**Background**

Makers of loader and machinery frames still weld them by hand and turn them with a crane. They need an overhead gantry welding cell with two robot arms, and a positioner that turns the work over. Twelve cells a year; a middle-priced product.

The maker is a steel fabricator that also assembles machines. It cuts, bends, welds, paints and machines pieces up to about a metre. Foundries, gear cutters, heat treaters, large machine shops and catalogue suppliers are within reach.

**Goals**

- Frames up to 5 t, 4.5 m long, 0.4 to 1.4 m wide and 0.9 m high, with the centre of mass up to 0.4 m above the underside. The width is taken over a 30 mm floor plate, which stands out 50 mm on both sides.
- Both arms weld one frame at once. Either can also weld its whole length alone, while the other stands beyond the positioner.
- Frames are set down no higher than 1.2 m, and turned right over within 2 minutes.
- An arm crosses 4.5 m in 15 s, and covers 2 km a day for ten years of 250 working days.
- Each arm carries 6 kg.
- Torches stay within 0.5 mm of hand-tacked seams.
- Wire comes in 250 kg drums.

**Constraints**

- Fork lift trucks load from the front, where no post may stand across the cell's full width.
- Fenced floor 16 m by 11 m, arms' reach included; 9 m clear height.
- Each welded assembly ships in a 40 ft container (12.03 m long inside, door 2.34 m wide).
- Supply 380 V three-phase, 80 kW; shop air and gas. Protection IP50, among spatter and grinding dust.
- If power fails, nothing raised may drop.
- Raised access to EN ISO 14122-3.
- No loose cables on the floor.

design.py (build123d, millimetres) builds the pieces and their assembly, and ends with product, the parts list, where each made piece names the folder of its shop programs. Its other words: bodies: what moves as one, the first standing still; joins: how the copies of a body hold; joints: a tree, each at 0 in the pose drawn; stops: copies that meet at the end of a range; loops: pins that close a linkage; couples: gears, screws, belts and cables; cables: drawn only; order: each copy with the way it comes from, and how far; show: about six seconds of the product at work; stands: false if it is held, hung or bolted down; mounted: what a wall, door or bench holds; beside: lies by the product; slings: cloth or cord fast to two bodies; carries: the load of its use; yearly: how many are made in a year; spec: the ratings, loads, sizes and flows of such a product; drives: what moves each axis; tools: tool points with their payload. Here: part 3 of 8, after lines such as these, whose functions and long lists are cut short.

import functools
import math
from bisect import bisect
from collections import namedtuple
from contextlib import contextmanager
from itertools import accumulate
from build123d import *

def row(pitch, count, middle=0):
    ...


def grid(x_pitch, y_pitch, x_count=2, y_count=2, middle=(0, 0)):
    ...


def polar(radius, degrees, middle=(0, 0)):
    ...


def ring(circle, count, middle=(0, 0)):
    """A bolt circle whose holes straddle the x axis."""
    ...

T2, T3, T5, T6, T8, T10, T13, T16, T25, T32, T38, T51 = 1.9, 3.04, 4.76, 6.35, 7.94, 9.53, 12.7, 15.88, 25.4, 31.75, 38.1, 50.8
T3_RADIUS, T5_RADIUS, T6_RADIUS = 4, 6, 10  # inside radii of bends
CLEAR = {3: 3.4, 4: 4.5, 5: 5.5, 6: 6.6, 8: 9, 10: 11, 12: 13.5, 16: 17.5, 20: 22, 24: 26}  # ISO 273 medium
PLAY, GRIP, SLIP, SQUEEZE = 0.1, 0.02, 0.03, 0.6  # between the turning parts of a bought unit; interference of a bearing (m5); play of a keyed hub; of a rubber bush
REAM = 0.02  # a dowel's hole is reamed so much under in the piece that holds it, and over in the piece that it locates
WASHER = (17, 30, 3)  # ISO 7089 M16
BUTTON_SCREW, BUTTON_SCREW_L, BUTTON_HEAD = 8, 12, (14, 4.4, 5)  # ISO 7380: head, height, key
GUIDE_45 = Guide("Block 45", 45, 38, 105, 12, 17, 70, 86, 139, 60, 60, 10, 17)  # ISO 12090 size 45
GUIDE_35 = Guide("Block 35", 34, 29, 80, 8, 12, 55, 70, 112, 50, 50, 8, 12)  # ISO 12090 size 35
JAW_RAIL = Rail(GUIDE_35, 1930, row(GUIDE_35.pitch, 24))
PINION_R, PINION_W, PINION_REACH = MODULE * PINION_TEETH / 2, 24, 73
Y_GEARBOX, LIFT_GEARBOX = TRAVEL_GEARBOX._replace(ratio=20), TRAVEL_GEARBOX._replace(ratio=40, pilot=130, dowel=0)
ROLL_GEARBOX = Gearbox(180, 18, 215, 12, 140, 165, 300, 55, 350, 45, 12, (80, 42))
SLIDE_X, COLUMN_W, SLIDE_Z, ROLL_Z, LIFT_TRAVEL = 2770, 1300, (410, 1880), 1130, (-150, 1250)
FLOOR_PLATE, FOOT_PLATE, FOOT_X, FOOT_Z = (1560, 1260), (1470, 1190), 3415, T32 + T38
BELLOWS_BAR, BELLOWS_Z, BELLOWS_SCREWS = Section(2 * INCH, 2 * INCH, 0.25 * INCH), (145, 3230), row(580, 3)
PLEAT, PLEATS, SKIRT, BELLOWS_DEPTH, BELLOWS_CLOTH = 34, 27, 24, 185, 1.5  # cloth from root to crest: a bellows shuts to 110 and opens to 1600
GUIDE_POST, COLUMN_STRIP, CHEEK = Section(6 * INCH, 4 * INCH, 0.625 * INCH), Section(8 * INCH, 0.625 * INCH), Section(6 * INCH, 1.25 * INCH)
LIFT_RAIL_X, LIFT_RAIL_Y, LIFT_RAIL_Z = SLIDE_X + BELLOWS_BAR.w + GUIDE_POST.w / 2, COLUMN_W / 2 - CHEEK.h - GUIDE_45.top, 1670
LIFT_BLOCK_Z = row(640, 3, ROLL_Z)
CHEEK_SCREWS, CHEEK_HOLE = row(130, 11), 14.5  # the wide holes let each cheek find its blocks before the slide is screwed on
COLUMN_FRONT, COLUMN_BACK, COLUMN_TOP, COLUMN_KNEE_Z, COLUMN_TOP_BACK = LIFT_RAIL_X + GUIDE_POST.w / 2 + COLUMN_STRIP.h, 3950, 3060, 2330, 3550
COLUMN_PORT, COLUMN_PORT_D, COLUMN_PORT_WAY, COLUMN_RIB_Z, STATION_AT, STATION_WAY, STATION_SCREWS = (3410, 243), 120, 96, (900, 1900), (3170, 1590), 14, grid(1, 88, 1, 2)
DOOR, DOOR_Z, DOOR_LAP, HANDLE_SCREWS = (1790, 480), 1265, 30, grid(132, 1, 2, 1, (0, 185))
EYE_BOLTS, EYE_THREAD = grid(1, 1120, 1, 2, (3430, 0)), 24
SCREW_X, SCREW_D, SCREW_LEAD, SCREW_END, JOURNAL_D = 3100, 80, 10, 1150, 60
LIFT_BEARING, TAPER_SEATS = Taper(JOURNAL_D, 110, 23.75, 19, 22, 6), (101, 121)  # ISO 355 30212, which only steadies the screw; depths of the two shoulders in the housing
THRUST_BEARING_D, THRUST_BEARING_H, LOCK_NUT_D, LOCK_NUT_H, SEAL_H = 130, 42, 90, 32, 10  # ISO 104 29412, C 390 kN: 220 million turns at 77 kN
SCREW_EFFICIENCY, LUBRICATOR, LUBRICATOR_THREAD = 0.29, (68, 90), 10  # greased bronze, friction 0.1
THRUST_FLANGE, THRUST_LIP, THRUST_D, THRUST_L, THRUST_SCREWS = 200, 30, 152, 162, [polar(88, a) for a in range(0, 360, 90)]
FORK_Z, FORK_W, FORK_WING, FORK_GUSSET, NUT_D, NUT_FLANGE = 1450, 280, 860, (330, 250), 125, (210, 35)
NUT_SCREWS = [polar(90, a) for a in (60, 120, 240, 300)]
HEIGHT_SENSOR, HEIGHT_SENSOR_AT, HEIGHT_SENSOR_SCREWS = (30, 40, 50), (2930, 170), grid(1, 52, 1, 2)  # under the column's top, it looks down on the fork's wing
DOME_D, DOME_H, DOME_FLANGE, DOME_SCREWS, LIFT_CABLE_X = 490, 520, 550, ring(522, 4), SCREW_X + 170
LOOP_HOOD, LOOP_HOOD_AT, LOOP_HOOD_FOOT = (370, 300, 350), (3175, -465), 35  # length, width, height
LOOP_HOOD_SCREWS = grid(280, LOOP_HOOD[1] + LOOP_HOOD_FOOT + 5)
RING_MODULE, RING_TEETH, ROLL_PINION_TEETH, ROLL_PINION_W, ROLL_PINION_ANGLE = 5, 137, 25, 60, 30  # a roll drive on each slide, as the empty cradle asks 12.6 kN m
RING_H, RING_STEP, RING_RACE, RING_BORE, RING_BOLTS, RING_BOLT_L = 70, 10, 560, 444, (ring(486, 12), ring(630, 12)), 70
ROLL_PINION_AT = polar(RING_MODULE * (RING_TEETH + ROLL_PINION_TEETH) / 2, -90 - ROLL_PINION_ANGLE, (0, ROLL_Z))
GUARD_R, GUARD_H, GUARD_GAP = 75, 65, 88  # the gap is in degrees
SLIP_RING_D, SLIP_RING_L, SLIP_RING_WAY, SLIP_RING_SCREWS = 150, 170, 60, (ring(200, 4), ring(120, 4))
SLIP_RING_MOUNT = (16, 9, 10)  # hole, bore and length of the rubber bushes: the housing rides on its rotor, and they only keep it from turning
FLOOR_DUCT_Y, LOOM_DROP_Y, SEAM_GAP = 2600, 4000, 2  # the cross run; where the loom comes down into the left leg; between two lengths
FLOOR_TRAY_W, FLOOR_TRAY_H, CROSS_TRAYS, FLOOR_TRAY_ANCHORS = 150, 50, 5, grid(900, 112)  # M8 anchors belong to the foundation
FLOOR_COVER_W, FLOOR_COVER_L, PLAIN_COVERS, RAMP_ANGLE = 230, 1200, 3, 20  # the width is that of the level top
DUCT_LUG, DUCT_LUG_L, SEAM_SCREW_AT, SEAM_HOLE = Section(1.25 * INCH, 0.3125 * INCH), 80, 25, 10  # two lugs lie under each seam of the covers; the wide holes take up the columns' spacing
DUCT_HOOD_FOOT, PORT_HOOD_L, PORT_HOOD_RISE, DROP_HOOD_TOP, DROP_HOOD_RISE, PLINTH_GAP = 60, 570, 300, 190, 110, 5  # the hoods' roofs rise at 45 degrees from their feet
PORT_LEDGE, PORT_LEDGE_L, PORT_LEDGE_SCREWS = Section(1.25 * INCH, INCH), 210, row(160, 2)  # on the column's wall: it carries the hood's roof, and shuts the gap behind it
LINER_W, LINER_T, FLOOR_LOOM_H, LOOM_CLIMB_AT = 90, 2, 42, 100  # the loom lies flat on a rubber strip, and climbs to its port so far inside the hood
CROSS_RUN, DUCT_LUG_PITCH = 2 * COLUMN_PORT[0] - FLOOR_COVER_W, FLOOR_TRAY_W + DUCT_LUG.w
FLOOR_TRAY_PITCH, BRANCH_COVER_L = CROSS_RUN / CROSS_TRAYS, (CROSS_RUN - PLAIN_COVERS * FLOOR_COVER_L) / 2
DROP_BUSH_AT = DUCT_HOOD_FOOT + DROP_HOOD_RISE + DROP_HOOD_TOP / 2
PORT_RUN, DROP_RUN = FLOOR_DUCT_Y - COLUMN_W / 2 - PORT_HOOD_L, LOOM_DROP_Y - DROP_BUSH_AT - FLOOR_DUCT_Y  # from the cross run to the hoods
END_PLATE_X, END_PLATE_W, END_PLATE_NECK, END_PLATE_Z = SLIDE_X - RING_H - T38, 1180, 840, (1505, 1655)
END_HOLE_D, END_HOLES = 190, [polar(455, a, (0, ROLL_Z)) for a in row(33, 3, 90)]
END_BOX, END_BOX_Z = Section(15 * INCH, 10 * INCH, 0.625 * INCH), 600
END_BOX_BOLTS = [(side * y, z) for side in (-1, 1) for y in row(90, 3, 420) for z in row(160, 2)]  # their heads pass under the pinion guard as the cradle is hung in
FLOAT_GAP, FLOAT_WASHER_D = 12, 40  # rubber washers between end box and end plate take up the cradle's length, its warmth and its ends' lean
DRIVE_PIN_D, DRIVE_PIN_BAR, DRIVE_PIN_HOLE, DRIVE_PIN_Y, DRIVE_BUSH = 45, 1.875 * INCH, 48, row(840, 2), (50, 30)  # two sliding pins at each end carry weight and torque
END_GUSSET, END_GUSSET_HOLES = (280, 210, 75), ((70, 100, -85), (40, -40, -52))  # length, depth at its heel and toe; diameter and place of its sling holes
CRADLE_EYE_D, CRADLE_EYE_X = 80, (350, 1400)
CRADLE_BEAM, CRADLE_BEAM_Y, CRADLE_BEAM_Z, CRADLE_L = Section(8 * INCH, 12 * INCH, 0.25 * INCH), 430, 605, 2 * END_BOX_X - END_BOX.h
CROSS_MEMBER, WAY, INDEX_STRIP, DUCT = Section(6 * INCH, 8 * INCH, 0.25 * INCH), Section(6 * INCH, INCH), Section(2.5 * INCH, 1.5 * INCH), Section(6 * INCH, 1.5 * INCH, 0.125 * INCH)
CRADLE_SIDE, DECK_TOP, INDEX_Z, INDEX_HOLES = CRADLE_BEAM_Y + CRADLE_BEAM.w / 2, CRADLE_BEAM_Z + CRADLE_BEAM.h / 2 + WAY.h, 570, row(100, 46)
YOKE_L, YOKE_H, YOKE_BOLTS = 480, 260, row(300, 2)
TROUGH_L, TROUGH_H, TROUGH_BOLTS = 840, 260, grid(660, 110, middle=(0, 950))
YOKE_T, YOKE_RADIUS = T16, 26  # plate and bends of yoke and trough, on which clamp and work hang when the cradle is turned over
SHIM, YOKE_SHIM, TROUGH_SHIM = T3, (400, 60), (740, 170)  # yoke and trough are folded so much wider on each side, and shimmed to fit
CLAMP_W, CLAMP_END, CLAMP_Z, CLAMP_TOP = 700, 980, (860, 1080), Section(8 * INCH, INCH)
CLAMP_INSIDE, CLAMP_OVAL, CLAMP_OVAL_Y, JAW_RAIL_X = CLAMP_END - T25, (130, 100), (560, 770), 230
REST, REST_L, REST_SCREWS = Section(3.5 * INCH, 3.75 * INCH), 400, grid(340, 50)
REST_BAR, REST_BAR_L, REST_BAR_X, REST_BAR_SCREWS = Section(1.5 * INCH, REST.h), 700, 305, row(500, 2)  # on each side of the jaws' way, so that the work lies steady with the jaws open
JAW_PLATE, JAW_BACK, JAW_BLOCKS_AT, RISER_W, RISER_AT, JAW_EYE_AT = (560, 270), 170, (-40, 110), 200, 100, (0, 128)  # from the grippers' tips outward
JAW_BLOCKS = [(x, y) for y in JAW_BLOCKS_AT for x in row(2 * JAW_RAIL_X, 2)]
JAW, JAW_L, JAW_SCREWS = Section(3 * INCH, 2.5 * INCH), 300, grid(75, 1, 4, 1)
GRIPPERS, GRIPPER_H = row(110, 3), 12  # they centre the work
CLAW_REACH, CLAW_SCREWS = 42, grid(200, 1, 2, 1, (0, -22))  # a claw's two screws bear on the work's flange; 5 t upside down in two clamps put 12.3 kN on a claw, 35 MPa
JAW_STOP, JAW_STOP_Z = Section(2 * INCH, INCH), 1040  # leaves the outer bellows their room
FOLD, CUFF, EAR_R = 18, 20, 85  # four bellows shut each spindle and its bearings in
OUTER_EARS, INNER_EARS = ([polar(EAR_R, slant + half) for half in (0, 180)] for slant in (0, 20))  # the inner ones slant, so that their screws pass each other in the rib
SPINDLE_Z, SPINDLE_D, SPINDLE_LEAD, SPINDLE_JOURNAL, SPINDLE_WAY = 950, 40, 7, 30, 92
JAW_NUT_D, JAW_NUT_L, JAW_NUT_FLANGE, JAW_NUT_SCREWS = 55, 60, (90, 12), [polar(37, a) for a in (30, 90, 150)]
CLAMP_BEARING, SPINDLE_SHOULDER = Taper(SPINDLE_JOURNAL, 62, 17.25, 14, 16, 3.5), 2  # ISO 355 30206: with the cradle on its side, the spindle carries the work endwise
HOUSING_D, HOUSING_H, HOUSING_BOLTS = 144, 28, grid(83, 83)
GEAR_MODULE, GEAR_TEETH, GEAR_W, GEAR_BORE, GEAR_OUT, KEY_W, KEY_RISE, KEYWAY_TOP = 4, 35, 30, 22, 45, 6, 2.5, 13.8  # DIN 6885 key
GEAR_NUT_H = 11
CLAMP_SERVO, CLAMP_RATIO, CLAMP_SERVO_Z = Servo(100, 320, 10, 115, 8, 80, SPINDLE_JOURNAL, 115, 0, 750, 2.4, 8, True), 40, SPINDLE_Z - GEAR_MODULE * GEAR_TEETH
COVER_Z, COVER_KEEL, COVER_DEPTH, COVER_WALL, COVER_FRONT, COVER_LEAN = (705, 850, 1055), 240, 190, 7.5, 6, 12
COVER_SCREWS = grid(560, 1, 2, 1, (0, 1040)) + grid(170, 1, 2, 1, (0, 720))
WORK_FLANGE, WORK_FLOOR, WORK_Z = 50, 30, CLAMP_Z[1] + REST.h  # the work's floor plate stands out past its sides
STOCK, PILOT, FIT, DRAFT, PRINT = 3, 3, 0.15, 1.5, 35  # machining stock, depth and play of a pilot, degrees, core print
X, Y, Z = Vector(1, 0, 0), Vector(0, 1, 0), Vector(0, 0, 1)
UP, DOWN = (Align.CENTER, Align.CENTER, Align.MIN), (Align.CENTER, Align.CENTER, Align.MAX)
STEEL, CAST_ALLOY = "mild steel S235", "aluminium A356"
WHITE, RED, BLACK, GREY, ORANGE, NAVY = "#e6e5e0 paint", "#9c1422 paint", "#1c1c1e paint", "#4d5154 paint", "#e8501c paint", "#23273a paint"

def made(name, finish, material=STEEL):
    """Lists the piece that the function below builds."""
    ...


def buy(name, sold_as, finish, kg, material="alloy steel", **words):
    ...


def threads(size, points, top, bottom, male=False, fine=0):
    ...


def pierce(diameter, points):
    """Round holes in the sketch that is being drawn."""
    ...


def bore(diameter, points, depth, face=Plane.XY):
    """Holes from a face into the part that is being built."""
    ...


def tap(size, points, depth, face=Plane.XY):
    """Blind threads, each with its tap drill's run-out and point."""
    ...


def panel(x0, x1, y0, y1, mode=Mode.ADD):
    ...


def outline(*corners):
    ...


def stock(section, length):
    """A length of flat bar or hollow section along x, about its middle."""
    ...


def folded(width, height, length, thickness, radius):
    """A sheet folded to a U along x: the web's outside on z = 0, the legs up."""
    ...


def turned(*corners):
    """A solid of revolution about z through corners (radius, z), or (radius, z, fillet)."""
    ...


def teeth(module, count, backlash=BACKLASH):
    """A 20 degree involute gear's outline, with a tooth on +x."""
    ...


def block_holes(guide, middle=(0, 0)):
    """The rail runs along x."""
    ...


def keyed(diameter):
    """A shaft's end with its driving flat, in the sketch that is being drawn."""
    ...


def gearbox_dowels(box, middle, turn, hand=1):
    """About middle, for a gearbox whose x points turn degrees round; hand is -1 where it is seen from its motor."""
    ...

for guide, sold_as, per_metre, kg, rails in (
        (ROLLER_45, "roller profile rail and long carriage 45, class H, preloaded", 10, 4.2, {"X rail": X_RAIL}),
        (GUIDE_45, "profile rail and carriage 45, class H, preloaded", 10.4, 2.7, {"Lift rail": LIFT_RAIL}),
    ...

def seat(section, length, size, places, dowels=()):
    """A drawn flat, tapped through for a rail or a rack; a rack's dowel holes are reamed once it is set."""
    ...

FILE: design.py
@made("Housing flange", WHITE)
def make_housing_flange():
    with BuildPart() as flange:
        with BuildSketch():
            Circle(DOME_FLANGE / 2)
            pierce(DOME_D - 30, [(0, 0)])
            pierce(CLEAR[8], DOME_SCREWS)
        extrude(amount=T5 / 2, both=True)
    return flange.part


@made("Loop hood", WHITE)
def make_loop_hood():
    """Roofs the loop of the slide's cables; its axis is x, its feet stand on z = 0."""
    r, rise = LOOP_HOOD[1] / 2, LOOP_HOOD[2] - LOOP_HOOD[1] / 2
    with BuildPart() as hood:
        with BuildSketch(Plane.YZ) as half:
            with Locations((0, rise)):
                Circle(r)
                Circle(r - T3, mode=Mode.SUBTRACT)
            panel(-r, r, rise - r, rise, Mode.SUBTRACT)
            for side in (-1, 1):
                panel(side * (r - T3), side * r, 0, rise)
                panel(side * (r - T3), side * (r + LOOP_HOOD_FOOT), 0, T3)
                fillet(half.vertices().sort_by_distance((side * r, T3, 0))[0], T3_RADIUS)
                fillet(half.vertices().sort_by_distance((side * (r - T3), 0, 0))[0], T3_RADIUS + T3)
        extrude(amount=LOOP_HOOD[0] / 2, both=True)
        bore(CLEAR[6], LOOP_HOOD_SCREWS, T3, Plane.XY.offset(T3))
    return hood.part


@made("Loop hood end", WHITE)
def make_loop_hood_end():
    r, rise = LOOP_HOOD[1] / 2 - T3, LOOP_HOOD[2] - LOOP_HOOD[1] / 2
    with BuildPart() as end:
        with BuildSketch():
            with Locations((0, rise)):
                Circle(r)
            panel(-r, r, 0, rise)
        extrude(amount=T3 / 2, both=True)
    return end.part


@made("Blanking plate", WHITE)
def make_blanking_plate():
    """Shuts the left column's top where the right one has its hood."""
    with BuildPart() as plate:
        with BuildSketch():
            RectangleRounded(*(2 * at + 24 for at in LOOP_HOOD_SCREWS[-1]), 10)
            pierce(CLEAR[6], LOOP_HOOD_SCREWS)
        extrude(amount=T3 / 2, both=True)
    return plate.part


def make_bellows(height):
    """A pleated U round the slide's outline, with a skirt at each end: its front on x = 0, its legs toward +x."""
    step = (height - 2 * SKIRT) / (2 * PLEATS)
    levels = [(0, 0)] + [(SKIRT + k * step, math.sqrt(PLEAT ** 2 - step ** 2) * (k % 2)) for k in range(2 * PLEATS + 1)] + [(height, 0)]
    with BuildPart() as bellows:
        for cloth, mode in ((BELLOWS_CLOTH, Mode.ADD), (0, Mode.SUBTRACT)):
            for z, out in levels:
                with BuildSketch(Plane.XY.offset(z)):
                    panel(-out - cloth, BELLOWS_DEPTH, -COLUMN_W / 2 - out - cloth, COLUMN_W / 2 + out + cloth)
            loft(ruled=True, mode=mode)
        bore(CLEAR[6], [(y, z) for y in BELLOWS_SCREWS for z in (SKIRT / 2, height - SKIRT / 2)], BELLOWS_CLOTH, Plane.YZ)
    return bellows.part


BELLOWS_ENDS = ((BELLOWS_Z[0] + BELLOWS_BAR.h / 2 - SKIRT / 2, SLIDE_Z[0] + SKIRT), (SLIDE_Z[1] - SKIRT, BELLOWS_Z[1] - BELLOWS_BAR.h / 2 + SKIRT / 2))


@functools.cache
def make_lower_bellows():
    return make_bellows(BELLOWS_ENDS[0][1] - BELLOWS_ENDS[0][0])


@functools.cache
def make_upper_bellows():
    return make_bellows(BELLOWS_ENDS[1][1] - BELLOWS_ENDS[1][0])


@functools.cache
def make_door_handle():
    with BuildPart() as handle:
        with BuildSketch(Plane.XZ.offset(-HANDLE_SCREWS[0][1])) as bow:
            panel(-75, 75, 0, 45)
            panel(-57, 57, 0, 33, Mode.SUBTRACT)
            fillet(bow.vertices().filter_by(lambda corner: corner.Y > 1), 10)
        extrude(amount=11, both=True)
        bore(6, HANDLE_SCREWS, 14, Plane.XY.offset(14))
    return handle.part


@functools.cache
def make_eye_bolt():
    with BuildPart() as bolt:
        Cylinder(EYE_THREAD / 2, 1.5 * EYE_THREAD, align=DOWN)
        Cone(25, 19, 18, align=UP)
        with Locations((0, 0, 46)):
            Torus(35, 10, rotation=(90, 0, 0))
    return bolt.part


@functools.cache
def make_stop_station():
    with BuildPart() as box:
        with BuildSketch():
            RectangleRounded(30, 104, 5)
            pierce(CLEAR[4], STATION_SCREWS)
        extrude(amount=4)
        with BuildSketch():
            RectangleRounded(68, 68, 5)
        extrude(amount=53)
        bore(22, [(0, 0)], 20, Plane.XY.offset(53))
    return box.part


@functools.cache
def make_stop_button():
    return turned((0, 38), (11, 38), (11, 53), (15, 53), (15, 73), (20, 73), (20, 92, 9), (0, 92))


@functools.cache
def make_height_sensor():
    """Its fixing plate lies on z = 0; it looks along +z."""
    depth, width, height = HEIGHT_SENSOR
    with BuildPart() as sensor:
        with BuildSketch():
            RectangleRounded(depth, width + 28, 4)
            pierce(CLEAR[4], HEIGHT_SENSOR_SCREWS)
        extrude(amount=4)
        with BuildSketch():
            RectangleRounded(depth, width, 4)
        extrude(amount=height)
        bore(10, grid(1, 18, 1, 2), 2, Plane.XY.offset(height))  # windows of laser and lens
    return sensor.part


@functools.cache
def make_fire_extinguisher():
    with BuildPart() as bottle:
        add(turned((0, 0), (66, 0, 6), (66, 410, 50), (14, 410), (14, 455), (0, 455)))
        with BuildSketch(Plane.XZ):  # carrying handle and lever
            outline((14, 440), (14, 470), (-85, 500), (-88, 492), (-20, 462), (-95, 440), (-93, 432), (-14, 448))
        extrude(amount=10, both=True)
        with BuildLine(Plane.XZ):  # hose
            FilletPolyline((0, 435), (78, 435), (78, 130), radius=45)
        with BuildSketch(Plane.YZ.shift_origin((0, 0, 435))):
            Circle(8)
        sweep()
    return bottle.part


for name in ("Lower bellows", "Upper bellows"):
    buy(name, f"{name.lower()}, flame-resistant coated fabric, with stiffened skirts", "black rubber", 6, "fabric", flexible=True)
buy("Door handle", "bow handle 132, M6", "black plastic", 0.06, "PA6-GF30", threads=threads(6, HANDLE_SCREWS, 0, 14))
buy("Eye bolt", "lifting eye bolt DIN 580 M24, 1.8 t", "blackened steel", 0.81, "steel", threads=threads(EYE_THREAD, [(0, 0)], 0, -1.5 * EYE_THREAD, True))
buy("Stop station", "mushroom stop button in a box with fixing ears, 24 V, two NC channels", "grey plastic", 0.12, "ABS")
buy("Stop button", "mushroom stop button in a box with fixing ears, 24 V, two NC channels", "#b3202a plastic", 0.03, "PA6")
buy("Height sensor", "laser distance sensor 0.1 to 2 m, repeats within 2 mm, 24 V, 4 to 20 mA, on a fixing plate", "dark grey paint", 0.1, "aluminium")
buy("Fire extinguisher", "powder fire extinguisher, 4 kg", "#b01828 paint", 5.5, "steel", prop=True)  # no part of the machine, nor held by it


# ================================================================ floor duct
# The covers' paint is gritted, as the walkway's; lugs and screw seats are left bare, so that the columns earth every length
Ramp = namedtuple("Ramp", "start end cuts")  # it falls to the left of a stretch of the top's rim
FloorCover = namedtuple("FloorCover", "start end ramps screws")  # along x; a leg's cover lies about its junction, with the cross run toward +y
VALLEY, SQUARE, HIP = -1, 0, 1  # how the end of a ramp is cut
RAMP_L = (FLOOR_TRAY_H - T5_RADIUS * (1 - math.cos(math.radians(RAMP_ANGLE)))) / math.sin(math.radians(RAMP_ANGLE))  # its toe rests on the floor


def seam_screws(*places):
    return [(x, y) for x in places for y in row(DUCT_LUG_PITCH, 2)]


def plan_floor_covers():
    rim, gap, screw = FLOOR_COVER_W / 2, SEAM_GAP / 2, SEAM_SCREW_AT
    plain, branch, port, drop = FLOOR_COVER_L / 2 - gap, BRANCH_COVER_L - gap, PORT_RUN - gap, DROP_RUN - gap
    mouth, junction = rim + T5, [(x, rim - screw) for x in row(DUCT_LUG_PITCH, 2)]
    left = lambda start, end, *cuts: Ramp(Vector(start, rim), Vector(end, rim), cuts)
    right = lambda start, end, *cuts: Ramp(Vector(end, -rim), Vector(start, -rim), cuts[::-1])
    return (FloorCover(-plain, plain, [side(-plain, plain, SQUARE, SQUARE) for side in (left, right)], seam_screws(*row(FLOOR_COVER_L - 2 * screw, 2))),
            FloorCover(SEAM_GAP, branch, [side(T5, branch, VALLEY, SQUARE) for side in (left, right)], seam_screws(screw, BRANCH_COVER_L - screw)),
            FloorCover(-drop, port, [left(-drop, -mouth, SQUARE, VALLEY), left(mouth, port, VALLEY, SQUARE), right(-drop, port, SQUARE, SQUARE)], seam_screws(screw - DROP_RUN, PORT_RUN - screw) + junction),
            FloorCover(-port, rim, [left(-port, -mouth, SQUARE, VALLEY), right(-port, rim, SQUARE, HIP), Ramp(Vector(rim, rim), Vector(rim, -rim), (HIP, HIP))], seam_screws(screw - PORT_RUN) + junction))


PLAIN_COVER, BRANCH_COVER, TEE_COVER, CORNER_COVER = plan_floor_covers()


def ramp_corners(ramp):
    """A ramp in its own plane, from the end of its bend; seen from above, hips and valleys run at 45 degrees."""
    length, run = (ramp.end - ramp.start).length, RAMP_L * math.cos(math.radians(RAMP_ANGLE))
    return [(0, 0), (-ramp.cuts[0] * run, RAMP_L), (length + ramp.cuts[1] * run, RAMP_L), (length, 0)]


def floor_cover(plan):
    """A level top that lies on the tray's walls, with ramps bent down to the floor, z = 0."""
    with BuildPart() as cover:
        with BuildSketch(Plane.XY.offset(FLOOR_TRAY_H)):
            panel(plan.start, plan.end, *row(FLOOR_COVER_W, 2))
            pierce(SEAM_HOLE, plan.screws)
        extrude(amount=T5)
        for ramp in plan.ramps:
            along = ramp.end - ramp.start
            knee = Axis(ramp.start + Z * (FLOOR_TRAY_H - T5_RADIUS), -along)
            with BuildSketch(Plane(knee.position, along, along.cross(Z))):
                panel(0, along.length, T5_RADIUS, T5_RADIUS + T5)
            revolve(axis=knee, revolution_arc=RAMP_ANGLE)
            with BuildSketch(Plane(knee.position, along, Z.rotate(Axis((0, 0, 0), -along), RAMP_ANGLE)).offset(T5_RADIUS)):
                outline(*ramp_corners(ramp))
            extrude(amount=T5)
    return cover.part


@made("Floor cover", GREY)
def make_floor_cover():
    return floor_cover(PLAIN_COVER)


@made("Floor branch cover", GREY)
def make_floor_branch_cover():
    return floor_cover(BRANCH_COVER)


@made("Floor tee cover", GREY)
def make_floor_tee_cover():
    return floor_cover(TEE_COVER)


@made("Floor corner cover", GREY)
def make_floor_corner_cover():
    return floor_cover(CORNER_COVER)


@made("Floor tray", WHITE)
def make_floor_tray():
    with BuildPart() as tray:
        add(folded(FLOOR_TRAY_W, FLOOR_TRAY_H, FLOOR_TRAY_PITCH - SEAM_GAP, T3, T3_RADIUS))
        bore(CLEAR[8], FLOOR_TRAY_ANCHORS, T3, Plane.XY.offset(T3))
    return tray.part


@functools.cache
def make_tray_liner():
    """It stands out past the tray's cut ends, and keeps the loom off them."""
    with BuildPart() as liner:
        Box(FLOOR_TRAY_PITCH, LINER_W, LINER_T, align=UP)
    return liner.part


buy("Tray liner", f"self-adhesive rubber strip {LINER_W} x {LINER_T}, NBR, {FLOOR_TRAY_PITCH:.0f} long", "black rubber", 0.3, "rubber")


@made("Duct lug", WHITE)
def make_duct_lug():
    return seat(DUCT_LUG, DUCT_LUG_L, BUTTON_SCREW, row(2 * SEAM_SCREW_AT, 2))


def roof_line(rise, end):
    """The middle of a hood's roof, in x from the cover's seam and in height from the floor."""
    foot = FLOOR_TRAY_H + T5 / 2
    return [(SEAM_GAP / 2, foot), (DUCT_HOOD_FOOT, foot), (DUCT_HOOD_FOOT + rise, foot + rise), (end, foot + rise)]


PORT_HOOD_END, DROP_HOOD_END = PORT_HOOD_L - SEAM_GAP, DROP_BUSH_AT + DROP_HOOD_TOP / 2
PORT_ROOF, DROP_ROOF = roof_line(PORT_HOOD_RISE, PORT_HOOD_END), roof_line(DROP_HOOD_RISE, DROP_HOOD_END) + [(DROP_HOOD_END, 0)]
PORT_HOOD_SCREWS = [(PORT_HOOD_L - PORT_LEDGE.w / 2, y) for y in PORT_LEDGE_SCREWS]


def roof_section(line):
    with BuildSketch() as section:
        with BuildLine():
            FilletPolyline(*line, radius=T5_RADIUS + T5 / 2)
        trace(line_width=T5)
    return section.sketch


def hood_roof(line, rise, hole, places):
    section = roof_section(line)
    with BuildPart() as roof:
        extrude(Plane.XZ * section, amount=FLOOR_COVER_W / 2, both=True)
        bore(SEAM_HOLE, seam_screws(SEAM_SCREW_AT), T5, Plane.XY.offset(FLOOR_TRAY_H + T5))
        bore(hole, places, T5, Plane.XY.offset(FLOOR_TRAY_H + T5 + rise))
    return roof.part


def hood_cheek(line, *rim):
    """It stands under the roof; rim leads from the roof's end back along the floor."""
    section = roof_section(line)
    with BuildPart() as cheek:
        with BuildSketch():
            with BuildLine():
                FilletPolyline(*line, radius=T5_RADIUS + T5 / 2)
                Polyline(line[-1], *rim, (line[0][0], 0), line[0])
            make_face()
        extrude(amount=T3 / 2, both=True)
        extrude(section, amount=T3, both=True, mode=Mode.SUBTRACT)
    return cheek.part


@made("Port ledge", WHITE)
def make_port_ledge():
    return seat(PORT_LEDGE, PORT_LEDGE_L, BUTTON_SCREW, PORT_LEDGE_SCREWS)


@made("Port hood roof", GREY)
def make_port_hood_roof():
    return hood_roof(PORT_ROOF, PORT_HOOD_RISE, SEAM_HOLE, PORT_HOOD_SCREWS)


@made("Port hood cheek", GREY)
def make_port_hood_cheek():
    """It steps over the column's foot and floor plate."""
    foot, plate = (PORT_HOOD_L - (width - COLUMN_W) / 2 - PLINTH_GAP for width in (FOOT_PLATE[0], FLOOR_PLATE[0]))
    upper, lower = FOOT_Z + PLINTH_GAP, T32 + PLINTH_GAP
    return hood_cheek(PORT_ROOF, (PORT_HOOD_END, upper), (foot, upper), (foot, lower), (plate, lower), (plate, 0))


@made("Drop hood roof", GREY)
def make_drop_hood_roof():
    return hood_roof(DROP_ROOF, DROP_HOOD_RISE, COLUMN_PORT_D, [(DROP_BUSH_AT, 0)])


@made("Drop hood cheek", GREY)
def make_drop_hood_cheek():
    return hood_cheek(DROP_ROOF)


# ================================================================ lift and roll
@made("Lift slide", WHITE)
def make_lift_slide():
    """Drawn in y and z of the cell."""
    with BuildPart() as slide:
        with BuildSketch():
            panel(-COLUMN_W / 2, COLUMN_W / 2, *SLIDE_Z)
            pierce(SLIP_RING_D + 10, [(0, ROLL_Z)])
            for hole, points in ((CLEAR[20], RING_BOLTS[0]), (8, SLIP_RING_SCREWS[0])):
                pierce(hole, [(x, ROLL_Z + y) for x, y in points])
            pierce(6, [(x, z) for x in BELLOWS_SCREWS for z in (SLIDE_Z[0] + SKIRT / 2, SLIDE_Z[1] - SKIRT / 2)])
            pierce(CHEEK_HOLE, [(y, sum(SLIDE_Z) / 2 + z) for y in row(COLUMN_W - CHEEK.h, 2) for z in CHEEK_SCREWS])
            pierce(ROLL_GEARBOX.dowel - REAM, gearbox_dowels(ROLL_GEARBOX, ROLL_PINION_AT, 90 - ROLL_PINION_ANGLE, -1))
            pierce(ROLL_GEARBOX.pilot + 2, [ROLL_PINION_AT])  # the gearbox shifts here to set the backlash
            pierce(ROLL_GEARBOX.screw, [polar(ROLL_GEARBOX.circle / 2, 45 - ROLL_PINION_ANGLE + a, ROLL_PINION_AT) for a in range(0, 360, 90)])
        extrude(amount=T32 / 2, both=True)
    return slide.part


@made("Pinion guard", WHITE)
def make_pinion_guard():
    """Rolled round the pinion from +y; its ends stand 4 off the ring's teeth."""
    with BuildPart() as guard:
        with BuildSketch(Plane.YZ):
            panel(GUARD_R, GUARD_R + T5, 0, GUARD_H)
        revolve(axis=Axis((0, 0, 0), -Z), revolution_arc=360 - GUARD_GAP)
    return guard.part


CHEEK_X = SLIDE_X + T32 + CHEEK.w / 2


@made("Slide cheek", WHITE)
def make_slide_cheek():
    with BuildPart() as cheek:
        add(stock(CHEEK, SLIDE_Z[1] - SLIDE_Z[0]))
        for z in LIFT_BLOCK_Z:
            bore(CLEAR[GUIDE_45.thread], block_holes(GUIDE_45, (z - sum(SLIDE_Z) / 2, LIFT_RAIL_X - CHEEK_X)), CHEEK.h, Plane.XY.offset(CHEEK.h / 2))
        tap(12, [(x, 0) for x in CHEEK_SCREWS], 32, Plane.XZ.offset(CHEEK.w / 2))
    return cheek.part


@made("Nut fork", WHITE)
def make_nut_fork():
    """About the lift screw, its x outward; the wings meet the buffers, and pass the limit switches."""
    root = SLIDE_X + T32 - SCREW_X
    with BuildPart() as fork:
        with BuildSketch() as shape:
            panel(root, 100, -FORK_W / 2, FORK_W / 2)
            panel(root, LIFT_RAIL_X + 50 - SCREW_X, -FORK_WING / 2, FORK_WING / 2)
            fillet(shape.vertices().filter_by(lambda corner: corner.X > root + 1), 15)
            with Locations((100, 0)):
                SlotCenterToCenter(200, NUT_D + 2, mode=Mode.SUBTRACT)
            pierce(CLEAR[12], NUT_SCREWS)
        extrude(amount=T38 / 2, both=True)
    return fork.part


@made("Fork gusset", WHITE)
def make_fork_gusset():
    reach, height = FORK_GUSSET
    with BuildPart() as gusset:
        with BuildSketch():
            outline((0, 20), (20, 0), (reach, 0), (reach, 20), (20, height), (0, height))
        extrude(amount=T16 / 2, both=True)
    return gusset.part


CUP_SEAT, THRUST_SEAT, GEARBOX_SEAT = (LIFT_BEARING.d - 2 * GRIP) / 2, (THRUST_BEARING_D - 2 * GRIP) / 2, (LIFT_GEARBOX.pilot + FIT) / 2  # radii; the cups sit tight (P7)
THRUST_PROFILE = (  # the outside from the flange's face down, then the bore from below
    (THRUST_FLANGE / 2 - 1, 0), (THRUST_FLANGE / 2, -1), (THRUST_FLANGE / 2, -THRUST_LIP), (THRUST_D / 2, -THRUST_LIP), (THRUST_D / 2, 1 - THRUST_L), (THRUST_D / 2 - 1, -THRUST_L),
    (CUP_SEAT + 1, -THRUST_L), (CUP_SEAT, 1 - THRUST_L), (CUP_SEAT, -TAPER_SEATS[1]), (LIFT_BEARING.d / 2 - LIFT_BEARING.shoulder, -TAPER_SEATS[1]), (LIFT_BEARING.d / 2 - LIFT_BEARING.shoulder, -TAPER_SEATS[0]), (THRUST_SEAT, -TAPER_SEATS[0]),
    (THRUST_SEAT, -23), (GEARBOX_SEAT, -22), (GEARBOX_SEAT, -1), (GEARBOX_SEAT + 1, 0))


@made("Thrust housing", "blackened steel", "steel C45")
def make_thrust_housing():
    """Holds the lift screw's two bearings and its seal, and centres the gearbox, whose face is z = 0."""
    with BuildPart() as housing:
        add(turned(*THRUST_PROFILE))
        bore(CLEAR[10], THRUST_SCREWS, THRUST_LIP)
        bore(LIFT_GEARBOX.screw, ring(LIFT_GEARBOX.circle, 4), THRUST_LIP)
    return housing.part


def raceway(bearing, z):
    return bearing.d / 2 - (bearing.d - bearing.bore) * (0.13 - 0.09 * z / bearing.cup)


@functools.cache
def make_taper_cup(bearing):
    """Its back on z = 0."""
    return turned((raceway(bearing, 0), 0), (bearing.d / 2, 0), (bearing.d / 2, bearing.cup), (raceway(bearing, bearing.cup), bearing.cup))


@functools.cache
def make_taper_cone(bearing):
    """Inner ring with its caged rollers."""
    r, front, rib = bearing.bore / 2, bearing.t - bearing.cone, bearing.bore / 2 + 0.18 * (bearing.d - bearing.bore)
    return turned((r, front), *((raceway(bearing, z) - PLAY, z) for z in (front, bearing.cup)), (rib, bearing.cup + 2), (rib, bearing.t), (r, bearing.t))


@functools.cache
def make_thrust_cup():
    """Housing washer, its back on z = 0."""
    r = THRUST_BEARING_D / 2
    return turned((44, 0), (r, 0), (r, 20), (61, 20), (44, 6))


@functools.cache
def make_thrust_cone():
    """Shaft washer with its caged rollers."""
    r = JOURNAL_D / 2
    return turned((r, 12), (44, 6 + PLAY), (61, 20 + PLAY), (56, 34), (LOCK_NUT_D / 2, THRUST_BEARING_H), (r, THRUST_BEARING_H))


@functools.cache
def make_shaft_seal():
    r, lip = LIFT_BEARING.d / 2, SCREW_D / 2
    return turned((lip + 2, 0), (r, 0), (r, SEAL_H), (r - 2, SEAL_H), (r - 2, 2), (lip + 4, 2), (lip + 3, 8), (lip - 0.2, 7))


@functools.cache
def make_lubricator():
    diameter, length = LUBRICATOR
    return turned((0, -8), (LUBRICATOR_THREAD / 2, -8), (LUBRICATOR_THREAD / 2, 0), (9, 0), (9, 8), (diameter / 2, 24), (diameter / 2, length, 6), (0, length))


LOCK_NUT_Z, SCREW_SHOULDER = THRUST_BEARING_H - TAPER_SEATS[0], -TAPER_SEATS[1] - LIFT_BEARING.t  # from the gearbox's face


@functools.cache
def make_lock_nut():
    with BuildPart() as nut:
        with BuildSketch():
            Circle(LOCK_NUT_D / 2)
            pierce(JOURNAL_D, [(0, 0)])
            with PolarLocations(LOCK_NUT_D / 2, 4):
                Rectangle(6, 7, mode=Mode.SUBTRACT)
        extrude(amount=LOCK_NUT_H)
    return nut.part


@functools.cache
def make_lift_screw():
    """The gearbox's face is z = 0; its shaft enters the journal."""
    end, seat = SCREW_END - COLUMN_TOP - THRUST_LIP, (JOURNAL_D + GRIP) / 2
    with BuildPart() as screw:
        add(turned((0, end), (SCREW_D / 2 - 4, end), (SCREW_D / 2, end + 4), (SCREW_D / 2, SCREW_SHOULDER), (seat, SCREW_SHOULDER), (seat, LOCK_NUT_Z - 3), (JOURNAL_D / 2, LOCK_NUT_Z - 2), (JOURNAL_D / 2, -26), (JOURNAL_D / 2 - 1, -25), (0, -25)))
        with BuildSketch():
            keyed(LIFT_GEARBOX.shaft + SLIP)
        extrude(amount=-PINION_REACH - 2, mode=Mode.SUBTRACT)
    return screw.part


@functools.cache
def make_lift_nut():
    """The fork lies on z = 0; the safety nut follows under the flange."""
    (flange, lip), way = NUT_FLANGE, SCREW_D / 2 + PLAY
    with BuildPart() as nut:
        add(turned((way, -lip - 60), (NUT_D / 2, -lip - 60), (NUT_D / 2, -lip), (flange / 2, -lip), (flange / 2, 0), (NUT_D / 2, 0), (NUT_D / 2, 125), (way, 125)))
        bore(12, NUT_SCREWS, lip)
        for diameter, depth in ((LUBRICATOR_THREAD, 10), (4, flange / 2 - way + 1)):  # grease way
            bore(diameter, [(0, -lip / 2)], depth, Plane.YZ.offset(flange / 2))
    return nut.part


@functools.cache
def make_slewing_inner_ring():
    r, top, race = RING_RACE / 2 - PLAY, RING_H - RING_STEP, RING_H / 2
    with BuildPart() as inner:
        add(turned((RING_BORE / 2, 0), (r, 0), (r, race - 12), (r + 12, race), (r, race + 12), (r, top), (RING_BORE / 2, top)))
        bore(20, RING_BOLTS[0], top, Plane.XY.offset(top))
    return inner.part


@functools.cache
def make_slewing_outer_ring():
    r, race = RING_RACE / 2, RING_H / 2
    with BuildPart() as outer:
        with BuildSketch(Plane.XY.offset(RING_STEP)):
            add(teeth(RING_MODULE, RING_TEETH))
            pierce(20, RING_BOLTS[1])
        extrude(amount=RING_H - RING_STEP)
        add(turned((0, 0), (r, 0), (r, race - 12), (r + 12, race), (r, race + 12), (r, RING_H), (0, RING_H)), mode=Mode.SUBTRACT)
    return outer.part


@functools.cache
def make_slip_ring():
    """Brush housing; the slide's face is z = 0."""
    with BuildPart() as case:
        r, flange = SLIP_RING_D / 2, -T32 - 10
        add(turned((50 + PLAY, -SLIP_RING_L), (r, -SLIP_RING_L), (r, flange), (r + 40, flange), (r + 40, -T32), (r, -T32), (r, 40), (50 + PLAY, 40)))
        bore(SLIP_RING_MOUNT[0], SLIP_RING_SCREWS[0], 10, Plane.XY.offset(-T32))
    return case.part


@functools.cache
def make_slip_ring_rotor():
    with BuildPart() as rotor:
        r = SLIP_RING_D / 2
        add(turned((30, -SLIP_RING_L), (50, -SLIP_RING_L), (50, RING_H - 18), (r, RING_H - 18), (r, RING_H), (0, RING_H), (0, RING_H - 18), (30, RING_H - 18)))
        bore(8, SLIP_RING_SCREWS[1], 18, Plane.XY.offset(RING_H))
    return rotor.part


for name, kg in (("Taper cup", 0.29), ("Taper cone", 0.59)):
    buy(name, "tapered bearing ISO 355 3EB060, bore 60, outside 110", "ground steel", kg, "bearing steel")
for name, kg in (("Thrust cup", 0.8), ("Thrust cone", 1.8)):
    buy(name, "spherical roller thrust bearing 29412, bore 60, outside 130", "ground steel", kg, "bearing steel")
buy("Shaft seal", "radial shaft seal 80 x 110 x 10, NBR", "black rubber", 0.06, "rubber")
buy("Lubricator", "self-powered grease cartridge 125 ml, M10 x 1", "grey plastic", 0.2, "PA6", threads=threads(LUBRICATOR_THREAD, [(0, 0)], 0, -8, True, 1))
buy("Lock nut", "precision bearing nut KMT12, M60 x 2, 380 kN", "bright steel", 0.8, "steel", threads=[{"male": False, "d": JOURNAL_D, "pitch": 2, "from": [0, 0, 0], "to": [0, 0, LOCK_NUT_H]}])
sold_as = "lead screw Tr80 x 10 with bronze nut and safety nut, ends machined"
buy("Lift screw", sold_as, "bright steel", 66, threads=[{"male": True, "d": JOURNAL_D, "pitch": 2, "from": [0, 0, -25], "to": [0, 0, LOCK_NUT_Z - 2]}])
buy("Lift nut", sold_as, "bronze", 21, "phosphor bronze", threads=threads(12, NUT_SCREWS, 0, -NUT_FLANGE[1])
    + [{"male": False, "d": LUBRICATOR_THREAD, "pitch": 1, "from": [NUT_FLANGE[0] / 2, 0, -NUT_FLANGE[1] / 2], "to": [NUT_FLANGE[0] / 2 - 10, 0, -NUT_FLANGE[1] / 2]}])
sold_as = f"four-point slewing bearing {RING_RACE}, external teeth module {RING_MODULE}, greased and lip-sealed"
buy("Slewing inner ring", sold_as, "grey steel", 42, threads=threads(20, RING_BOLTS[0], 0, RING_H - RING_STEP))
buy("Slewing outer ring", sold_as, "grey steel", 52, threads=threads(20, RING_BOLTS[1], RING_H, RING_STEP))
sold_as = "slip ring with weld return brushes 800 A, and 24 ways of 10 A"
buy("Slip ring", sold_as, "dark grey paint", 6, "aluminium")
buy("Rubber mount", "flanged rubber bush 16 x 9 x 10, NBR", "black rubber", 0.003, "rubber")
buy("Slip ring rotor", sold_as, "brass", 7, "brass", threads=threads(8, SLIP_RING_SCREWS[1], RING_H, RING_H - 18))


# ================================================================ cradle
@made("Cradle end plate", "#2b261c paint")
def make_cradle_end_plate():
    with BuildPart() as plate:
        with BuildSketch() as shape:
            half = [(END_PLATE_W / 2, SLIDE_Z[0]), (END_PLATE_W / 2, END_PLATE_Z[0]), (END_PLATE_NECK / 2, END_PLATE_Z[1]), (END_PLATE_NECK / 2, SLIDE_Z[1])]
            outline(*half, *((-y, z) for y, z in half[::-1]))
            fillet(shape.vertices(), 15)
            pierce(END_HOLE_D, END_HOLES)
            for hole, points in ((SLIP_RING_WAY, [(0, 0)]), (CLEAR[20], RING_BOLTS[1]), (CLEAR[8], SLIP_RING_SCREWS[1])):
                pierce(hole, [(y, ROLL_Z + z) for y, z in points])
            pierce(CLEAR[16], [(y, END_BOX_Z + z) for y, z in END_BOX_BOLTS])
            pierce(DRIVE_BUSH[0], [(y, END_BOX_Z) for y in DRIVE_PIN_Y])
        extrude(amount=T38 / 2, both=True)
    return plate.part

@made("Cradle end box", WHITE)
def make_cradle_end_box():
    with BuildPart() as box:
        add(stock(END_BOX, END_PLATE_W))
        bore(16, END_BOX_BOLTS, END_BOX.wall, Plane.XY.offset(END_BOX.h / 2))
        bore(DRIVE_PIN_HOLE, [(x, 0) for x in DRIVE_PIN_Y], END_BOX.h, Plane.XY.offset(END_BOX.h / 2))
    return box.part


DRIVE_PIN_REACH, DRIVE_PIN_R = FLOAT_GAP + T38 + 6, (DRIVE_PIN_D - PLAY) / 2
DRIVE_PIN_NOSE = ((DRIVE_PIN_BAR / 2, 5), (DRIVE_PIN_R, 9), (DRIVE_PIN_R, DRIVE_PIN_REACH - 3), (DRIVE_PIN_R - 2, DRIVE_PIN_REACH))


@made("Drive pin", "bright steel", "structural steel S355")
def make_drive_pin():
    """Welded through both walls of the end box, whose outer face is z = 0."""
    return turned((0, -END_BOX.h), (DRIVE_PIN_BAR / 2, -END_BOX.h), *DRIVE_PIN_NOSE, (0, DRIVE_PIN_REACH))


@functools.cache
def make_drive_bush():
    r, outside, length = DRIVE_PIN_D / 2, DRIVE_BUSH[0] / 2 - REAM, DRIVE_BUSH[1]
    return turned((r + 0.6, 0), (outside, 0), (outside, length), (r, length), (r, 1))


@functools.cache
def make_float_washer():
    hole, r = WASHER[0] / 2, FLOAT_WASHER_D / 2
    return turned((hole, 0), (r, 0), (r, FLOAT_GAP), (hole, FLOAT_GAP))


buy("Drive bush", "wrapped bronze bush 45 x 50 x 30 with grease pockets", "bronze", 0.09, "phosphor bronze")
buy("Float washer", "rubber spring washer 40 x 17 x 12, NBR", "black rubber", 0.015, "rubber")


@made("End gusset", WHITE)
def make_end_gusset():
    """Under the middle of the end box, its x outward; the cradle is slung and set down on the four."""
    (length, heel, toe), flat = END_GUSSET, END_BOX.h / 2 - 2 * END_BOX.wall
    with BuildPart() as gusset:
        with BuildSketch() as shape:
            outline((-flat - 15, 0), (flat, 0), (length - flat - 15, -15), (length - flat - 15, -heel), (-flat - 15, -toe))
            fillet(shape.vertices().filter_by(lambda corner: corner.Y < -1), 12)
            for diameter, x, y in END_GUSSET_HOLES:
                pierce(diameter, [(x, y)])
        extrude(amount=T25 / 2, both=True)
    return gusset.part


@made("Cradle eye", WHITE)
def make_cradle_eye():
    r = CRADLE_EYE_D / 2
    with BuildPart() as eye:
        with BuildSketch():
            panel(-r, r, -r, 0)
            with Locations((0, -r)):
                Circle(r)
            pierce(r, [(0, -r)])
        extrude(amount=T16 / 2, both=True)
    return eye.part


@made("End box cap", WHITE)
def make_end_box_cap():
    with BuildPart() as cap:
        with BuildSketch():
            RectangleRounded(END_BOX.w - END_BOX.wall, END_BOX.h - END_BOX.wall, 1.5 * END_BOX.wall)
        extrude(amount=T10 / 2, both=True)
    return cap.part


@made("Cradle beam", WHITE)
def make_cradle_beam():
    return stock(CRADLE_BEAM, CRADLE_L)


@made("Cross member", WHITE)
def make_cross_member():
    return stock(CROSS_MEMBER, 2 * CRADLE_BEAM_Y - CRADLE_BEAM.w)


@made("Cradle way", "#3a3630 paint")
def make_cradle_way():
    return stock(WAY, CRADLE_L)


@made("Index strip", WHITE)
def make_index_strip():
    """The clamps are bolted anywhere along it, in steps of its pitch."""
    return seat(INDEX_STRIP, CRADLE_L, 16, INDEX_HOLES)


DUCT_Z, DUCT_WAY = INDEX_Z + (INDEX_STRIP.w + DUCT.w) / 2, 26
DUCT_HOLES = [*row(500, 10, -50), CRADLE_L / 2 - 40]  # a clamp's lead takes the nearest free outlet; the last is the inlet


@made("Cable duct", WHITE)
def make_cable_duct():
    with BuildPart() as duct:
        add(stock(DUCT, CRADLE_L))
        bore(DUCT_WAY, [(x, 0) for x in DUCT_HOLES], DUCT.wall, Plane.XY.offset(DUCT.h / 2))
    return duct.part


# ================================================================ clamps
YOKE_Y, TROUGH_X = CRADLE_SIDE + INDEX_STRIP.h + SHIM + YOKE_T, CLAMP_W / 2 + SHIM + YOKE_T


@made("Clamp yoke", BLACK)
def make_clamp_yoke():
    """Straddles the cradle; its web's outside is z = 0."""
    with BuildPart() as yoke:
        add(folded(2 * YOKE_Y, YOKE_H, YOKE_L, YOKE_T, YOKE_RADIUS))
        for level in (YOKE_Y, YOKE_T - YOKE_Y):
            bore(CLEAR[16], [(x, DECK_TOP + YOKE_T - INDEX_Z) for x in YOKE_BOLTS], YOKE_T, Plane.XZ.offset(level))
    return yoke.part


@made("Clamp trough", BLACK)
def make_clamp_trough():
    with BuildPart() as trough:
        add(folded(2 * TROUGH_X, TROUGH_H, TROUGH_L, YOKE_T, YOKE_RADIUS))
        for level in (TROUGH_X, YOKE_T - TROUGH_X):
            bore(CLEAR[16], [(x, z - DECK_TOP - YOKE_T) for x, z in TROUGH_BOLTS], YOKE_T, Plane.XZ.offset(level))
    return trough.part


def shim(size, bolts):
    with BuildPart() as sheet:
        with BuildSketch():
            RectangleRounded(*size, 8)
            pierce(CLEAR[20], bolts)
        extrude(amount=SHIM / 2, both=True)
    return sheet.part


@made("Yoke shim", "zinc steel")
def make_yoke_shim():
    return shim(YOKE_SHIM, [(x, 0) for x in YOKE_BOLTS])


@made("Trough shim", "zinc steel")
def make_trough_shim():
    return shim(TROUGH_SHIM, [(x, z - SPINDLE_Z) for x, z in TROUGH_BOLTS])


@made("Jaw stop", RED)
def make_jaw_stop():
    return stock(JAW_STOP, JAW_BACK - RISER_AT)


@made("Clamp side", RED)
def make_clamp_side():
    with BuildPart() as side:
        with BuildSketch():
            panel(-CLAMP_INSIDE, CLAMP_INSIDE, CLAMP_Z[0], CLAMP_Z[1] - CLAMP_TOP.h)
            with Locations(*((way * y, SPINDLE_Z) for way in (-1, 1) for y in CLAMP_OVAL_Y)):
                SlotOverall(*CLAMP_OVAL, rotation=90, mode=Mode.SUBTRACT)
            pierce(16, TROUGH_BOLTS)
        extrude(amount=T16 / 2, both=True)
    return side.part


@made("Clamp top", RED)
def make_clamp_top():
    middle = (CLAMP_W - CLAMP_TOP.w) / 2
    with BuildPart() as top:
        add(stock(CLAMP_TOP, 2 * CLAMP_INSIDE))
        bore(GUIDE_35.screw, [(x, JAW_RAIL_X - middle) for x in JAW_RAIL.holes], CLAMP_TOP.h, Plane.XY.offset(CLAMP_TOP.h / 2))
        bore(CLEAR[12], [(y, x - middle) for x, y in REST_SCREWS if x > 0] + [(y, REST_BAR_X - middle) for y in REST_BAR_SCREWS], CLAMP_TOP.h, Plane.XY.offset(CLAMP_TOP.h / 2))
    return top.part


@made("Clamp rib", RED)
def make_clamp_rib():
    with BuildPart() as rib:
        with BuildSketch():
            panel(T16 - CLAMP_W / 2, CLAMP_W / 2 - T16, CLAMP_Z[0], CLAMP_Z[1] - CLAMP_TOP.h)
            pierce(SPINDLE_WAY + 8, [(0, SPINDLE_Z)])
            pierce(6, [(side * x, SPINDLE_Z + z) for side in (-1, 1) for x, z in INNER_EARS])
        extrude(amount=T10 / 2, both=True)
    return rib.part


def cover_outline():
    keel, knee, top = COVER_Z
    half = [(COVER_KEEL / 2, keel), (CLAMP_W / 2, knee), (CLAMP_W / 2, top)]
    with BuildSketch(mode=Mode.PRIVATE) as shape:
        outline(*half, *((-x, z) for x, z in half[::-1]))
        fillet(shape.vertices(), 50)
    return shape.sketch


def clamp_end(driven):
    with BuildPart() as end:
        with BuildSketch():
            panel(-CLAMP_W / 2, CLAMP_W / 2, *CLAMP_Z)
            if driven:
                add(COVER_OUTLINE)
                pierce(CLAMP_SERVO.pilot + 1, [(0, CLAMP_SERVO_Z)])
                pierce(CLAMP_SERVO.screw, ring(CLAMP_SERVO.circle, 4, (0, CLAMP_SERVO_Z)))
                pierce(CLEAR[8], COVER_SCREWS)
            pierce(SPINDLE_WAY, [(0, SPINDLE_Z)])
            pierce(10, [(x, SPINDLE_Z + z) for x, z in HOUSING_BOLTS])
            pierce(6, [(x, SPINDLE_Z + z) for x, z in OUTER_EARS])
        extrude(amount=T25 / 2, both=True)
    return end.part


COVER_OUTLINE = cover_outline()


@made("Clamp drive end", RED)
def make_clamp_drive_end():
    return clamp_end(True)


@made("Clamp idle end", RED)
def make_clamp_idle_end():
    return clamp_end(False)


@functools.cache
def cover_casting():
    """Its rim on z = 0."""
    with BuildPart() as core:
        with BuildSketch() as room:
            add(COVER_OUTLINE)
            offset(amount=-COVER_WALL)
        extrude(room.sketch, COVER_DEPTH - COVER_FRONT, taper=COVER_LEAN)
        fillet(core.edges().group_by(Axis.Z)[-1], 5)
        extrude(room.sketch, -PRINT, taper=COVER_LEAN)
        with Locations(*COVER_SCREWS):  # bosses, which run out in the leaning wall
            Cone(11, 15, COVER_DEPTH, align=UP, mode=Mode.SUBTRACT)
            Cone(15, 11, PRINT, align=DOWN, mode=Mode.SUBTRACT)
    with BuildPart() as outside:
        extrude(COVER_OUTLINE, COVER_DEPTH, taper=COVER_LEAN)
        fillet(outside.edges().group_by(Axis.Z)[-1], 8)
    return Casting(outside.part, core.part, [])


@made("Gear cover", GREY, CAST_ALLOY)
def make_gear_cover():
    with BuildPart() as cover:
        cast_and_mill(cover_casting())
        bore(GEAR_BORE + 2, [(0, SPINDLE_Z)], COVER_FRONT, Plane.XY.offset(COVER_DEPTH))
        tap(8, [(x, -y) for x, y in COVER_SCREWS], 18, Plane((0, 0, 0), X, -Z))
    return cover.part


@made("Clamp gear", "bright steel", "steel C45")
def make_clamp_gear():
    with BuildPart() as gear:
        with BuildSketch():
            add(teeth(GEAR_MODULE, GEAR_TEETH))
            pierce(GEAR_BORE, [(0, 0)])
            panel(0, KEYWAY_TOP, -KEY_W / 2, KEY_W / 2, Mode.SUBTRACT)
        extrude(amount=GEAR_W)
    return gear.part


@made("Work rest", "blackened steel", "steel C45")
def make_work_rest():
    with BuildPart() as rest:
        add(stock(REST, REST_L))
        tap(12, REST_SCREWS, 24, Plane((0, 0, -REST.h / 2), X, -Z))
    return rest.part


@made("Rest bar", "blackened steel", "steel C45")
def make_rest_bar():
    with BuildPart() as bar:
        add(stock(REST_BAR, REST_BAR_L))
        tap(12, [(x, 0) for x in REST_BAR_SCREWS], 24, Plane((0, 0, -REST_BAR.h / 2), X, -Z))
    return bar.part


@made("Jaw plate", BLACK)
def make_jaw_plate():
    """The grippers' tips are y = 0."""
    with BuildPart() as plate:
        with BuildSketch():
            with Locations((0, JAW_BACK - JAW_PLATE[1] / 2)):
                RectangleRounded(*JAW_PLATE, 15)
            for middle in JAW_BLOCKS:
                pierce(CLEAR[GUIDE_35.thread], block_holes(GUIDE_35, middle))
            pierce(16, [(x, GRIPPER_H + JAW.w / 2) for x, _ in JAW_SCREWS])
            pierce(EYE_THREAD, [JAW_EYE_AT])
        extrude(amount=T25 / 2, both=True)
    return plate.part


@made("Jaw riser", BLACK)
def make_jaw_riser():
    """About the spindle; it drops over the nut."""
    with BuildPart() as riser:
        with BuildSketch():
            top = CLAMP_Z[1] + GUIDE_35.top - SPINDLE_Z
            outline((-55, -25), (55, -25), (RISER_W / 2, top - 30), (RISER_W / 2, top), (-RISER_W / 2, top), (-RISER_W / 2, top - 30))
            with Locations((0, -25)):
                SlotCenterToCenter(50, JAW_NUT_D + 1, rotation=90, mode=Mode.SUBTRACT)
            pierce(6, JAW_NUT_SCREWS)
        extrude(amount=T32 / 2, both=True)
    return riser.part


@made("Jaw", "blackened steel", "steel C45")
def make_jaw():
    with BuildPart() as jaw:
        add(stock(JAW, JAW_L))
        bore(CLEAR[16], JAW_SCREWS, JAW.h, Plane.XY.offset(JAW.h / 2))
        tap(10, [(x, 0) for x in GRIPPERS], GRIPPER_H + 3, Plane.XZ.offset(JAW.w / 2))
    return jaw.part


@made("Claw", "blackened steel", "structural steel S355")
def make_claw():
    """Lies on the jaw, and reaches over the work's flange; the grippers' tips are y = 0."""
    with BuildPart() as claw:
        with BuildSketch() as shape:
            panel(-JAW_L / 2, JAW_L / 2, -CLAW_REACH, GRIPPER_H + JAW.w)
            fillet(shape.vertices(), 10)
            pierce(CLEAR[16], [(x, GRIPPER_H + JAW.w / 2) for x, _ in JAW_SCREWS])
            pierce(16, CLAW_SCREWS)
        extrude(amount=T25 / 2, both=True)
    return claw.part


def spindle_bellows(diameter, length, cuff, ears):
    """Its flange on z = 0, its cuff clipped on the nut. The folds and their guide rings are drawn as a plain sleeve"""
    r = diameter / 2
    inside = [(r + FOLD, 0), (r + FOLD, length - FOLD), (r, length), (r, length + cuff)]
    with BuildPart() as bellows:
        add(turned(*inside, *((radius + BELLOWS_CLOTH, z) for radius, z in inside[::-1])))
        with BuildSketch():
            SlotCenterToCenter(2 * EAR_R, 24, rotation=math.degrees(math.atan2(ears[0][1], ears[0][0])))
            Circle(EAR_R - 15)
            pierce(diameter + 2 * FOLD, [(0, 0)])
            pierce(CLEAR[6], ears)
        extrude(amount=2)
    return bellows.part


@functools.cache
def make_inner_bellows(pose):
    """From the clamp's rib to the nut's tail."""
    return spindle_bellows(JAW_NUT_D, pose + RISER_AT - JAW_NUT_L - T10 / 2, CUFF, INNER_EARS)


@functools.cache
def make_outer_bellows(pose):
    """From the clamp's end plate to the nut's flange."""
    flange, lip = JAW_NUT_FLANGE
    return spindle_bellows(flange, CLAMP_INSIDE - pose - RISER_AT - lip, lip - 1, OUTER_EARS)


@functools.cache
def make_return_clamp():
    """On the edge y = 0 of the work's flange, whose underside is z = 0."""
    with BuildPart() as clamp:
        with BuildSketch(Plane.YZ) as frame:
            panel(-38, 25, -14, WORK_FLOOR + 18)
            fillet(frame.vertices(), 6)
            panel(-38, 0, 0, WORK_FLOOR, Mode.SUBTRACT)
        extrude(amount=25, both=True)
        with Locations((0, -20, WORK_FLOOR + 18)):  # its screw and tommy bar
            Cylinder(7, 40, align=UP)
            with Locations((0, 0, 32)):
                Cylinder(4, 90, rotation=(0, 90, 0))
        with Locations((0, 25, WORK_FLOOR / 2)):  # cable socket
            Cylinder(17, 40, rotation=(-90, 0, 0), align=UP)
    return clamp.part


@functools.cache
def make_gripper():
    """Its seat on z = 0; the teeth are rings."""
    root = GRIPPER_H - 1.5
    with BuildPart() as gripper:
        with BuildSketch():
            RegularPolygon(12, 6, major_radius=False)
        extrude(amount=root)
        for r in (3, 6.5, 10):
            add(turned((r - 1.5, root), (r + 1.5, root), (r + 0.2, GRIPPER_H), (r - 0.2, GRIPPER_H)))
        Cylinder(5, GRIPPER_H, align=DOWN)
    return gripper.part


def gear_seat(start, length):
    """A shaft's end with its key on +x and a thread for the gear's nut, in the part that is being built."""
    with Locations((0, 0, start)):
        Cylinder((GEAR_BORE - SLIP) / 2, length, align=UP)
        with Locations((0, 0, GEAR_W - 1)):
            Cylinder(GEAR_BORE / 2, length - GEAR_W + 1, align=UP)
        with Locations((GEAR_BORE / 2, 0, 1)):
            Box(2 * KEY_RISE, KEY_W, GEAR_W - 2, align=UP)


def gear_thread(start, male):
    return [{"male": male, "d": GEAR_BORE, "pitch": 1.5, "from": [0, 0, start - male], "to": [0, 0, start + GEAR_NUT_H + 3 * male]}]


@functools.cache
def make_gear_nut():
    with BuildPart() as nut:
        with BuildSketch():
            RegularPolygon(17, 6, major_radius=False)
            pierce(GEAR_BORE, [(0, 0)])
        extrude(amount=GEAR_NUT_H)
    return nut.part


@functools.cache
def make_clamp_spindle():
    """Right-hand toward +z, left-hand toward -z; the gear's end, +z, has a hexagon for a crank, which is used with the brake released."""
    thread, end = CLAMP_END + SPINDLE_SHOULDER, CLAMP_END + COVER_DEPTH + 2
    with BuildPart() as spindle:
        Cylinder(SPINDLE_D / 2, 2 * thread)
        Cylinder((SPINDLE_JOURNAL + GRIP) / 2, 2 * (CLAMP_END + HOUSING_H))
        Cylinder(SPINDLE_JOURNAL / 2 - 0.5, CLAMP_END + GEAR_OUT, align=UP)
        gear_seat(CLAMP_END + GEAR_OUT, end - CLAMP_END - GEAR_OUT)
        with BuildSketch(Plane.XY.offset(end)):
            RegularPolygon(9.5, 6, major_radius=False)
        extrude(amount=22)
    return spindle.part


@functools.cache
def make_clamp_nut():
    (flange, lip), way = JAW_NUT_FLANGE, SPINDLE_D / 2 + PLAY
    with BuildPart() as nut:
        add(turned((way, -JAW_NUT_L), (JAW_NUT_D / 2, -JAW_NUT_L), (JAW_NUT_D / 2, 0), (flange / 2, 0), (flange / 2, lip), (way, lip)))
        bore(CLEAR[6], JAW_NUT_SCREWS, lip, Plane.XY.offset(lip))
    return nut.part


HOUSING_SEAT, HOUSING_FLOOR = (CLAMP_BEARING.d - 2 * GRIP) / 2, SPINDLE_SHOULDER + CLAMP_BEARING.t
HOUSING_BORE = (  # from the clamp's end plate outward: the cup's seat and shoulder, a room for grease, a gap round the spindle
    (HOUSING_SEAT + 1, 0), (HOUSING_SEAT, 1), (HOUSING_SEAT, HOUSING_FLOOR), (CLAMP_BEARING.d / 2 - CLAMP_BEARING.shoulder, HOUSING_FLOOR),
    (CLAMP_BEARING.d / 2 - CLAMP_BEARING.shoulder, HOUSING_FLOOR + 2), (SPINDLE_JOURNAL / 2 + 0.5, HOUSING_FLOOR + 2), (SPINDLE_JOURNAL / 2 + 0.5, HOUSING_H))


@made("Spindle housing", "blackened steel", "steel C45")
def make_spindle_housing():
    """Shims under it set the play of the two bearings."""
    r = HOUSING_D / 2
    with BuildPart() as housing:
        add(turned(*HOUSING_BORE, (r - 1, HOUSING_H), (r, HOUSING_H - 1), (r, 1), (r - 1, 0)))
        bore(CLEAR[10], HOUSING_BOLTS, HOUSING_H, Plane.XY.offset(HOUSING_H))
    return housing.part


@functools.cache
def make_clamp_servo_shaft():
    with BuildPart() as shaft:
        with Locations((0, 0, T25 + GEAR_OUT)):
            Cylinder(CLAMP_SERVO.shaft / 2, T25 + GEAR_OUT + 0.8 * CLAMP_SERVO.length, align=DOWN)
        with Locations((0, 0, -0.15 * CLAMP_SERVO.length)):
            Cylinder(0.25 * CLAMP_SERVO.flange, 0.45 * CLAMP_SERVO.length, align=DOWN)
        gear_seat(T25 + GEAR_OUT, CLAMP_SERVO.reach - T25 - GEAR_OUT)
    return shaft.part
